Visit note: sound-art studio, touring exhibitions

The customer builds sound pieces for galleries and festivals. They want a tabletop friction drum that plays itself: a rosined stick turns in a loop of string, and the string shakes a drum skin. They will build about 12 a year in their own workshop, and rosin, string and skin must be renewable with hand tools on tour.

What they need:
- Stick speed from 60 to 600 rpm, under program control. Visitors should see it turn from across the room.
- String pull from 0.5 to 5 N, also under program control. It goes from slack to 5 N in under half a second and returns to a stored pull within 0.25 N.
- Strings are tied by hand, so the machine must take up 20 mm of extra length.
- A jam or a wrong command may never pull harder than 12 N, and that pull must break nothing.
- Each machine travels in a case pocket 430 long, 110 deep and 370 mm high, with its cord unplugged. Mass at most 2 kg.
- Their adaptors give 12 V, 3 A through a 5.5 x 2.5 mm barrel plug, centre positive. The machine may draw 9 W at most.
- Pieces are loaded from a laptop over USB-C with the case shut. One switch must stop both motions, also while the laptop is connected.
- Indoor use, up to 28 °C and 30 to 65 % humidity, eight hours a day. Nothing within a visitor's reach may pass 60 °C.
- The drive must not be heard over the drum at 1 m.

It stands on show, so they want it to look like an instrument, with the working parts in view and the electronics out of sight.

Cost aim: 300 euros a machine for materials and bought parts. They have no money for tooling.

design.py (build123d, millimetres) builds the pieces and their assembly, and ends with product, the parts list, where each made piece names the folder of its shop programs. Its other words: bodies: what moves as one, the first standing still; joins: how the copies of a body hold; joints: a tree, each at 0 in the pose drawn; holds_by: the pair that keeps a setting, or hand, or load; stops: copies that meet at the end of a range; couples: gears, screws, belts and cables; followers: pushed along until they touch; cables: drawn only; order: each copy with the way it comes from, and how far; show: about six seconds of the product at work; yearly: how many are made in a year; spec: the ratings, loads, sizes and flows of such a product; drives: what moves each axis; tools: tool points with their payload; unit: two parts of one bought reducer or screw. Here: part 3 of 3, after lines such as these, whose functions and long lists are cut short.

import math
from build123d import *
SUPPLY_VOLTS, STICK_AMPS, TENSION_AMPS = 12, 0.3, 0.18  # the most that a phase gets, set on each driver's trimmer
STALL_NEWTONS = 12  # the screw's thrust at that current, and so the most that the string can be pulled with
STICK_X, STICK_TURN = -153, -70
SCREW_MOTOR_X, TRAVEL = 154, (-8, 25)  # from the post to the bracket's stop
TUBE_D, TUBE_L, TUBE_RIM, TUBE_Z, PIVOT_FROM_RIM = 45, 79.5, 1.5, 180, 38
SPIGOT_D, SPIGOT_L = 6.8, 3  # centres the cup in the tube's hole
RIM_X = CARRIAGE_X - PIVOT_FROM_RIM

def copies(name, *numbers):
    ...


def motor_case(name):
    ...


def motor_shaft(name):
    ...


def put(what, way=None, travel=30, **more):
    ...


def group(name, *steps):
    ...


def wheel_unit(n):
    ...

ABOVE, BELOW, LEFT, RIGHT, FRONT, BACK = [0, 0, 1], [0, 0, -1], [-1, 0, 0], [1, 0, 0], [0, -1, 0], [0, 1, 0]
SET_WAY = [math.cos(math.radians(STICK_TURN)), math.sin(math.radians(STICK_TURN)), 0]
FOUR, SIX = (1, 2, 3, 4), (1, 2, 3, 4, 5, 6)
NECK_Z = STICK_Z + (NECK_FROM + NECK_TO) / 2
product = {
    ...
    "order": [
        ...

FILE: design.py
        group("panel", put("Switch panel-1"), put(["Power switch body-1", "Power switch rocker-1"], BACK), put("Fuse holder-1", BACK, 40), put("Panel nut-1", FRONT, 40)),
        put("@panel", BACK, 40), put(copies("Panel screw", *FOUR), BACK),
        put(copies("Standoff", *SIX), ABOVE, 70), put(copies("Floor screw", *SIX), BELOW),
        group("board", put("Board-1"), put(["Controller headers-1", "Controller-1"], ABOVE),
              *[put([f"Driver headers-{n}", f"Driver-{n}", f"Heat sink-{n}"], ABOVE) for n in (1, 2)],
              put([*copies("Lead socket", 1, 2), "Home socket-1", "Power socket-1"], ABOVE)),
        put("@board", ABOVE, 70), put(copies("Board screw", *SIX), ABOVE, 70),
        put([*copies("Lead plug", 1, 2), "Home plug-1", "Power plug-1"], ABOVE, 70), put("USB plug-1", path=[[-10, 0, 0], [0, 0, 50]]),

        group("carriage", put("Carriage plate-1"), put(copies("Axle", *FOUR), ABOVE),
              put([*copies("Eccentric spacer", 1, 2), *copies("Spacer", 1, 2)], BELOW), put(copies("Shim", *FOUR), BELOW),
              *[put(wheel_unit(n), BELOW) for n in FOUR], put(copies("Axle nut", *FOUR), BELOW),
              put("Fork-1", ABOVE), put("Stop insert-1", BACK), put([*copies("Toe screw", 1, 2), *copies("Fork screw", 1, 2)], ABOVE, 70),
              put("Lead nut-1", RIGHT), put(copies("Nut screw", 1, 2), LEFT)),
        group("socket", put("Socket-1"), put(copies("Socket insert", 1, 2), SET_WAY, 15)),
        group("stick drive", put([*motor_case("Stick motor"), *motor_shaft("Stick motor")]), put("Motor plate-1", ABOVE),
              put(copies("Stick motor screw", *FOUR), ABOVE), put("Motor plug-1", RIGHT, 45), put("@socket", ABOVE), put("Set screw-1", SET_WAY)),
        group("tension drive", put([*motor_case("Tension motor"), *motor_shaft("Tension motor")]), put("Motor bracket-1", LEFT),
              put(copies("Tension motor screw", *FOUR), LEFT), put(["Coupling-1", *copies("Coupling screw", 1, 2)], LEFT), put("Motor plug-2", BELOW)),
        group("post", put("Post-1"), put(["Tip bearing outer-1", "Tip bearing inner-1"], LEFT)),
        group("home switch", put("Switch holder-1"), put(["Home switch case-1", "Home switch lever-1"], FRONT), put(copies("Switch screw", 1, 2), FRONT)),
        *[group(f"cup {n}", put(f"Nut cup-{n}"), put(f"Pivot nut-{n}", RIGHT, 15)) for n in (1, 2)],
        # The cups go in while both ends are open. The skin goes on soaked, is bound, and shrinks tight as it dries on the tube.
        group("drum", put("Tube-1"), *[put(f"@cup {n}", path=[[0, s * (SPIGOT_L + 1), 0], [55, 0, 0]]) for n, s in ((1, 1), (2, -1))],
              put("Friction washer-1", FRONT), put("Friction washer-2", BACK),
              put("Membrane-1", LEFT), put("Binding-1", in_place="wound"), put("Patch-1", RIGHT, 90)),
        group("stick", put("Stick-1"), put("Spiral-1", in_place="poured"), put("Ferrule-1", BELOW)),  # the spiral is brushed on
        group("mechanism", put("Rail-1"), put(copies("Hammer nut M4", 1, 2), LEFT, 175), put("@carriage", RIGHT, 130),
              put("Hammer nut M5-7", LEFT, 150), put(copies("Hammer nut M5", 1, 3, 4), LEFT, 40), put(copies("Hammer nut M5", 2, 5, 6), RIGHT, 40),
              put(copies("Foot", 1, 2), BELOW), put(copies("Rail screw", 1, 2), BELOW),
              put("Lid-1", BELOW), put(copies("Foot screw", *FOUR), ABOVE), put(copies("Washer", *FOUR), BELOW), put(copies("Foot nut", *FOUR), BELOW),
              put(copies("Cable clamp", 1, 2, 3), BELOW),
              put("@stick drive", LEFT, 50), put(copies("Rail screw", 3, 4), ABOVE),
              put("@tension drive", ABOVE, 50), put("Bracket screw-1", FRONT), put("Bracket screw-2", BACK),
              put("Lead screw-1", LEFT, 110),
              put("@post", path=[[-25, 0, 0], [0, 0, 40]]), put("Post screw-1", FRONT), put("Post screw-2", BACK),
              put("@home switch", BACK), put("Holder screw-1", BACK), put("Slot cover-1", BACK)),
        put("@mechanism", ABOVE), put(copies("Lid washer", *FOUR), ABOVE), put(copies("Lid screw", *FOUR), ABOVE),
        put("@drum", ABOVE, 40), put("Pivot screw-1", FRONT), put("Pivot screw-2", BACK), put("Stop screw-1", BACK),
        put("@stick", ABOVE), put("Set screw-2", SET_WAY),
        put("Rosin-1", in_place="poured"),  # melted on with a hot blade
        put("Supply plug-1", RIGHT),
    ],
    # String and skin give about 1.8 N a millimetre, so a string tied taut at 0 is played within 3 mm.
    # The rest of the travel takes up a longer or stretched string; its taut point is taught over USB.
    "show": [
        {"move": {"power": 20, "tension": TRAVEL[0]}, "seconds": 1.2},
        {"move": {"spin": 720, "tension": 1}, "seconds": 1.4},
        {"move": {"spin": 1800, "tension": 3}, "seconds": 0.8, "steady": True},
        {"move": {"spin": 2520, "tension": -2}, "seconds": 0.8, "steady": True},
        {"move": {"spin": 3960, "tension": 3}, "seconds": 0.8, "steady": True},
        {"move": {"spin": 4680, "tension": -5}, "seconds": 1.4},
    ],
    "spec": {
        "size": [None, None, 330], "grams": 1600,
        "volts": SUPPLY_VOLTS, "watts": 9,  # the most that it draws, as the stick speeds up
        # It plays with 5 N at most; these are the loads at stall.
        "loads": [{"on": "Membrane-1", "newtons": STALL_NEWTONS, "way": LEFT, "at": [RIM_X, 0, TUBE_Z]},
                  {"on": "Stick-1", "newtons": STALL_NEWTONS, "way": RIGHT, "at": [STICK_X, 0, NECK_Z]}],
    },
}
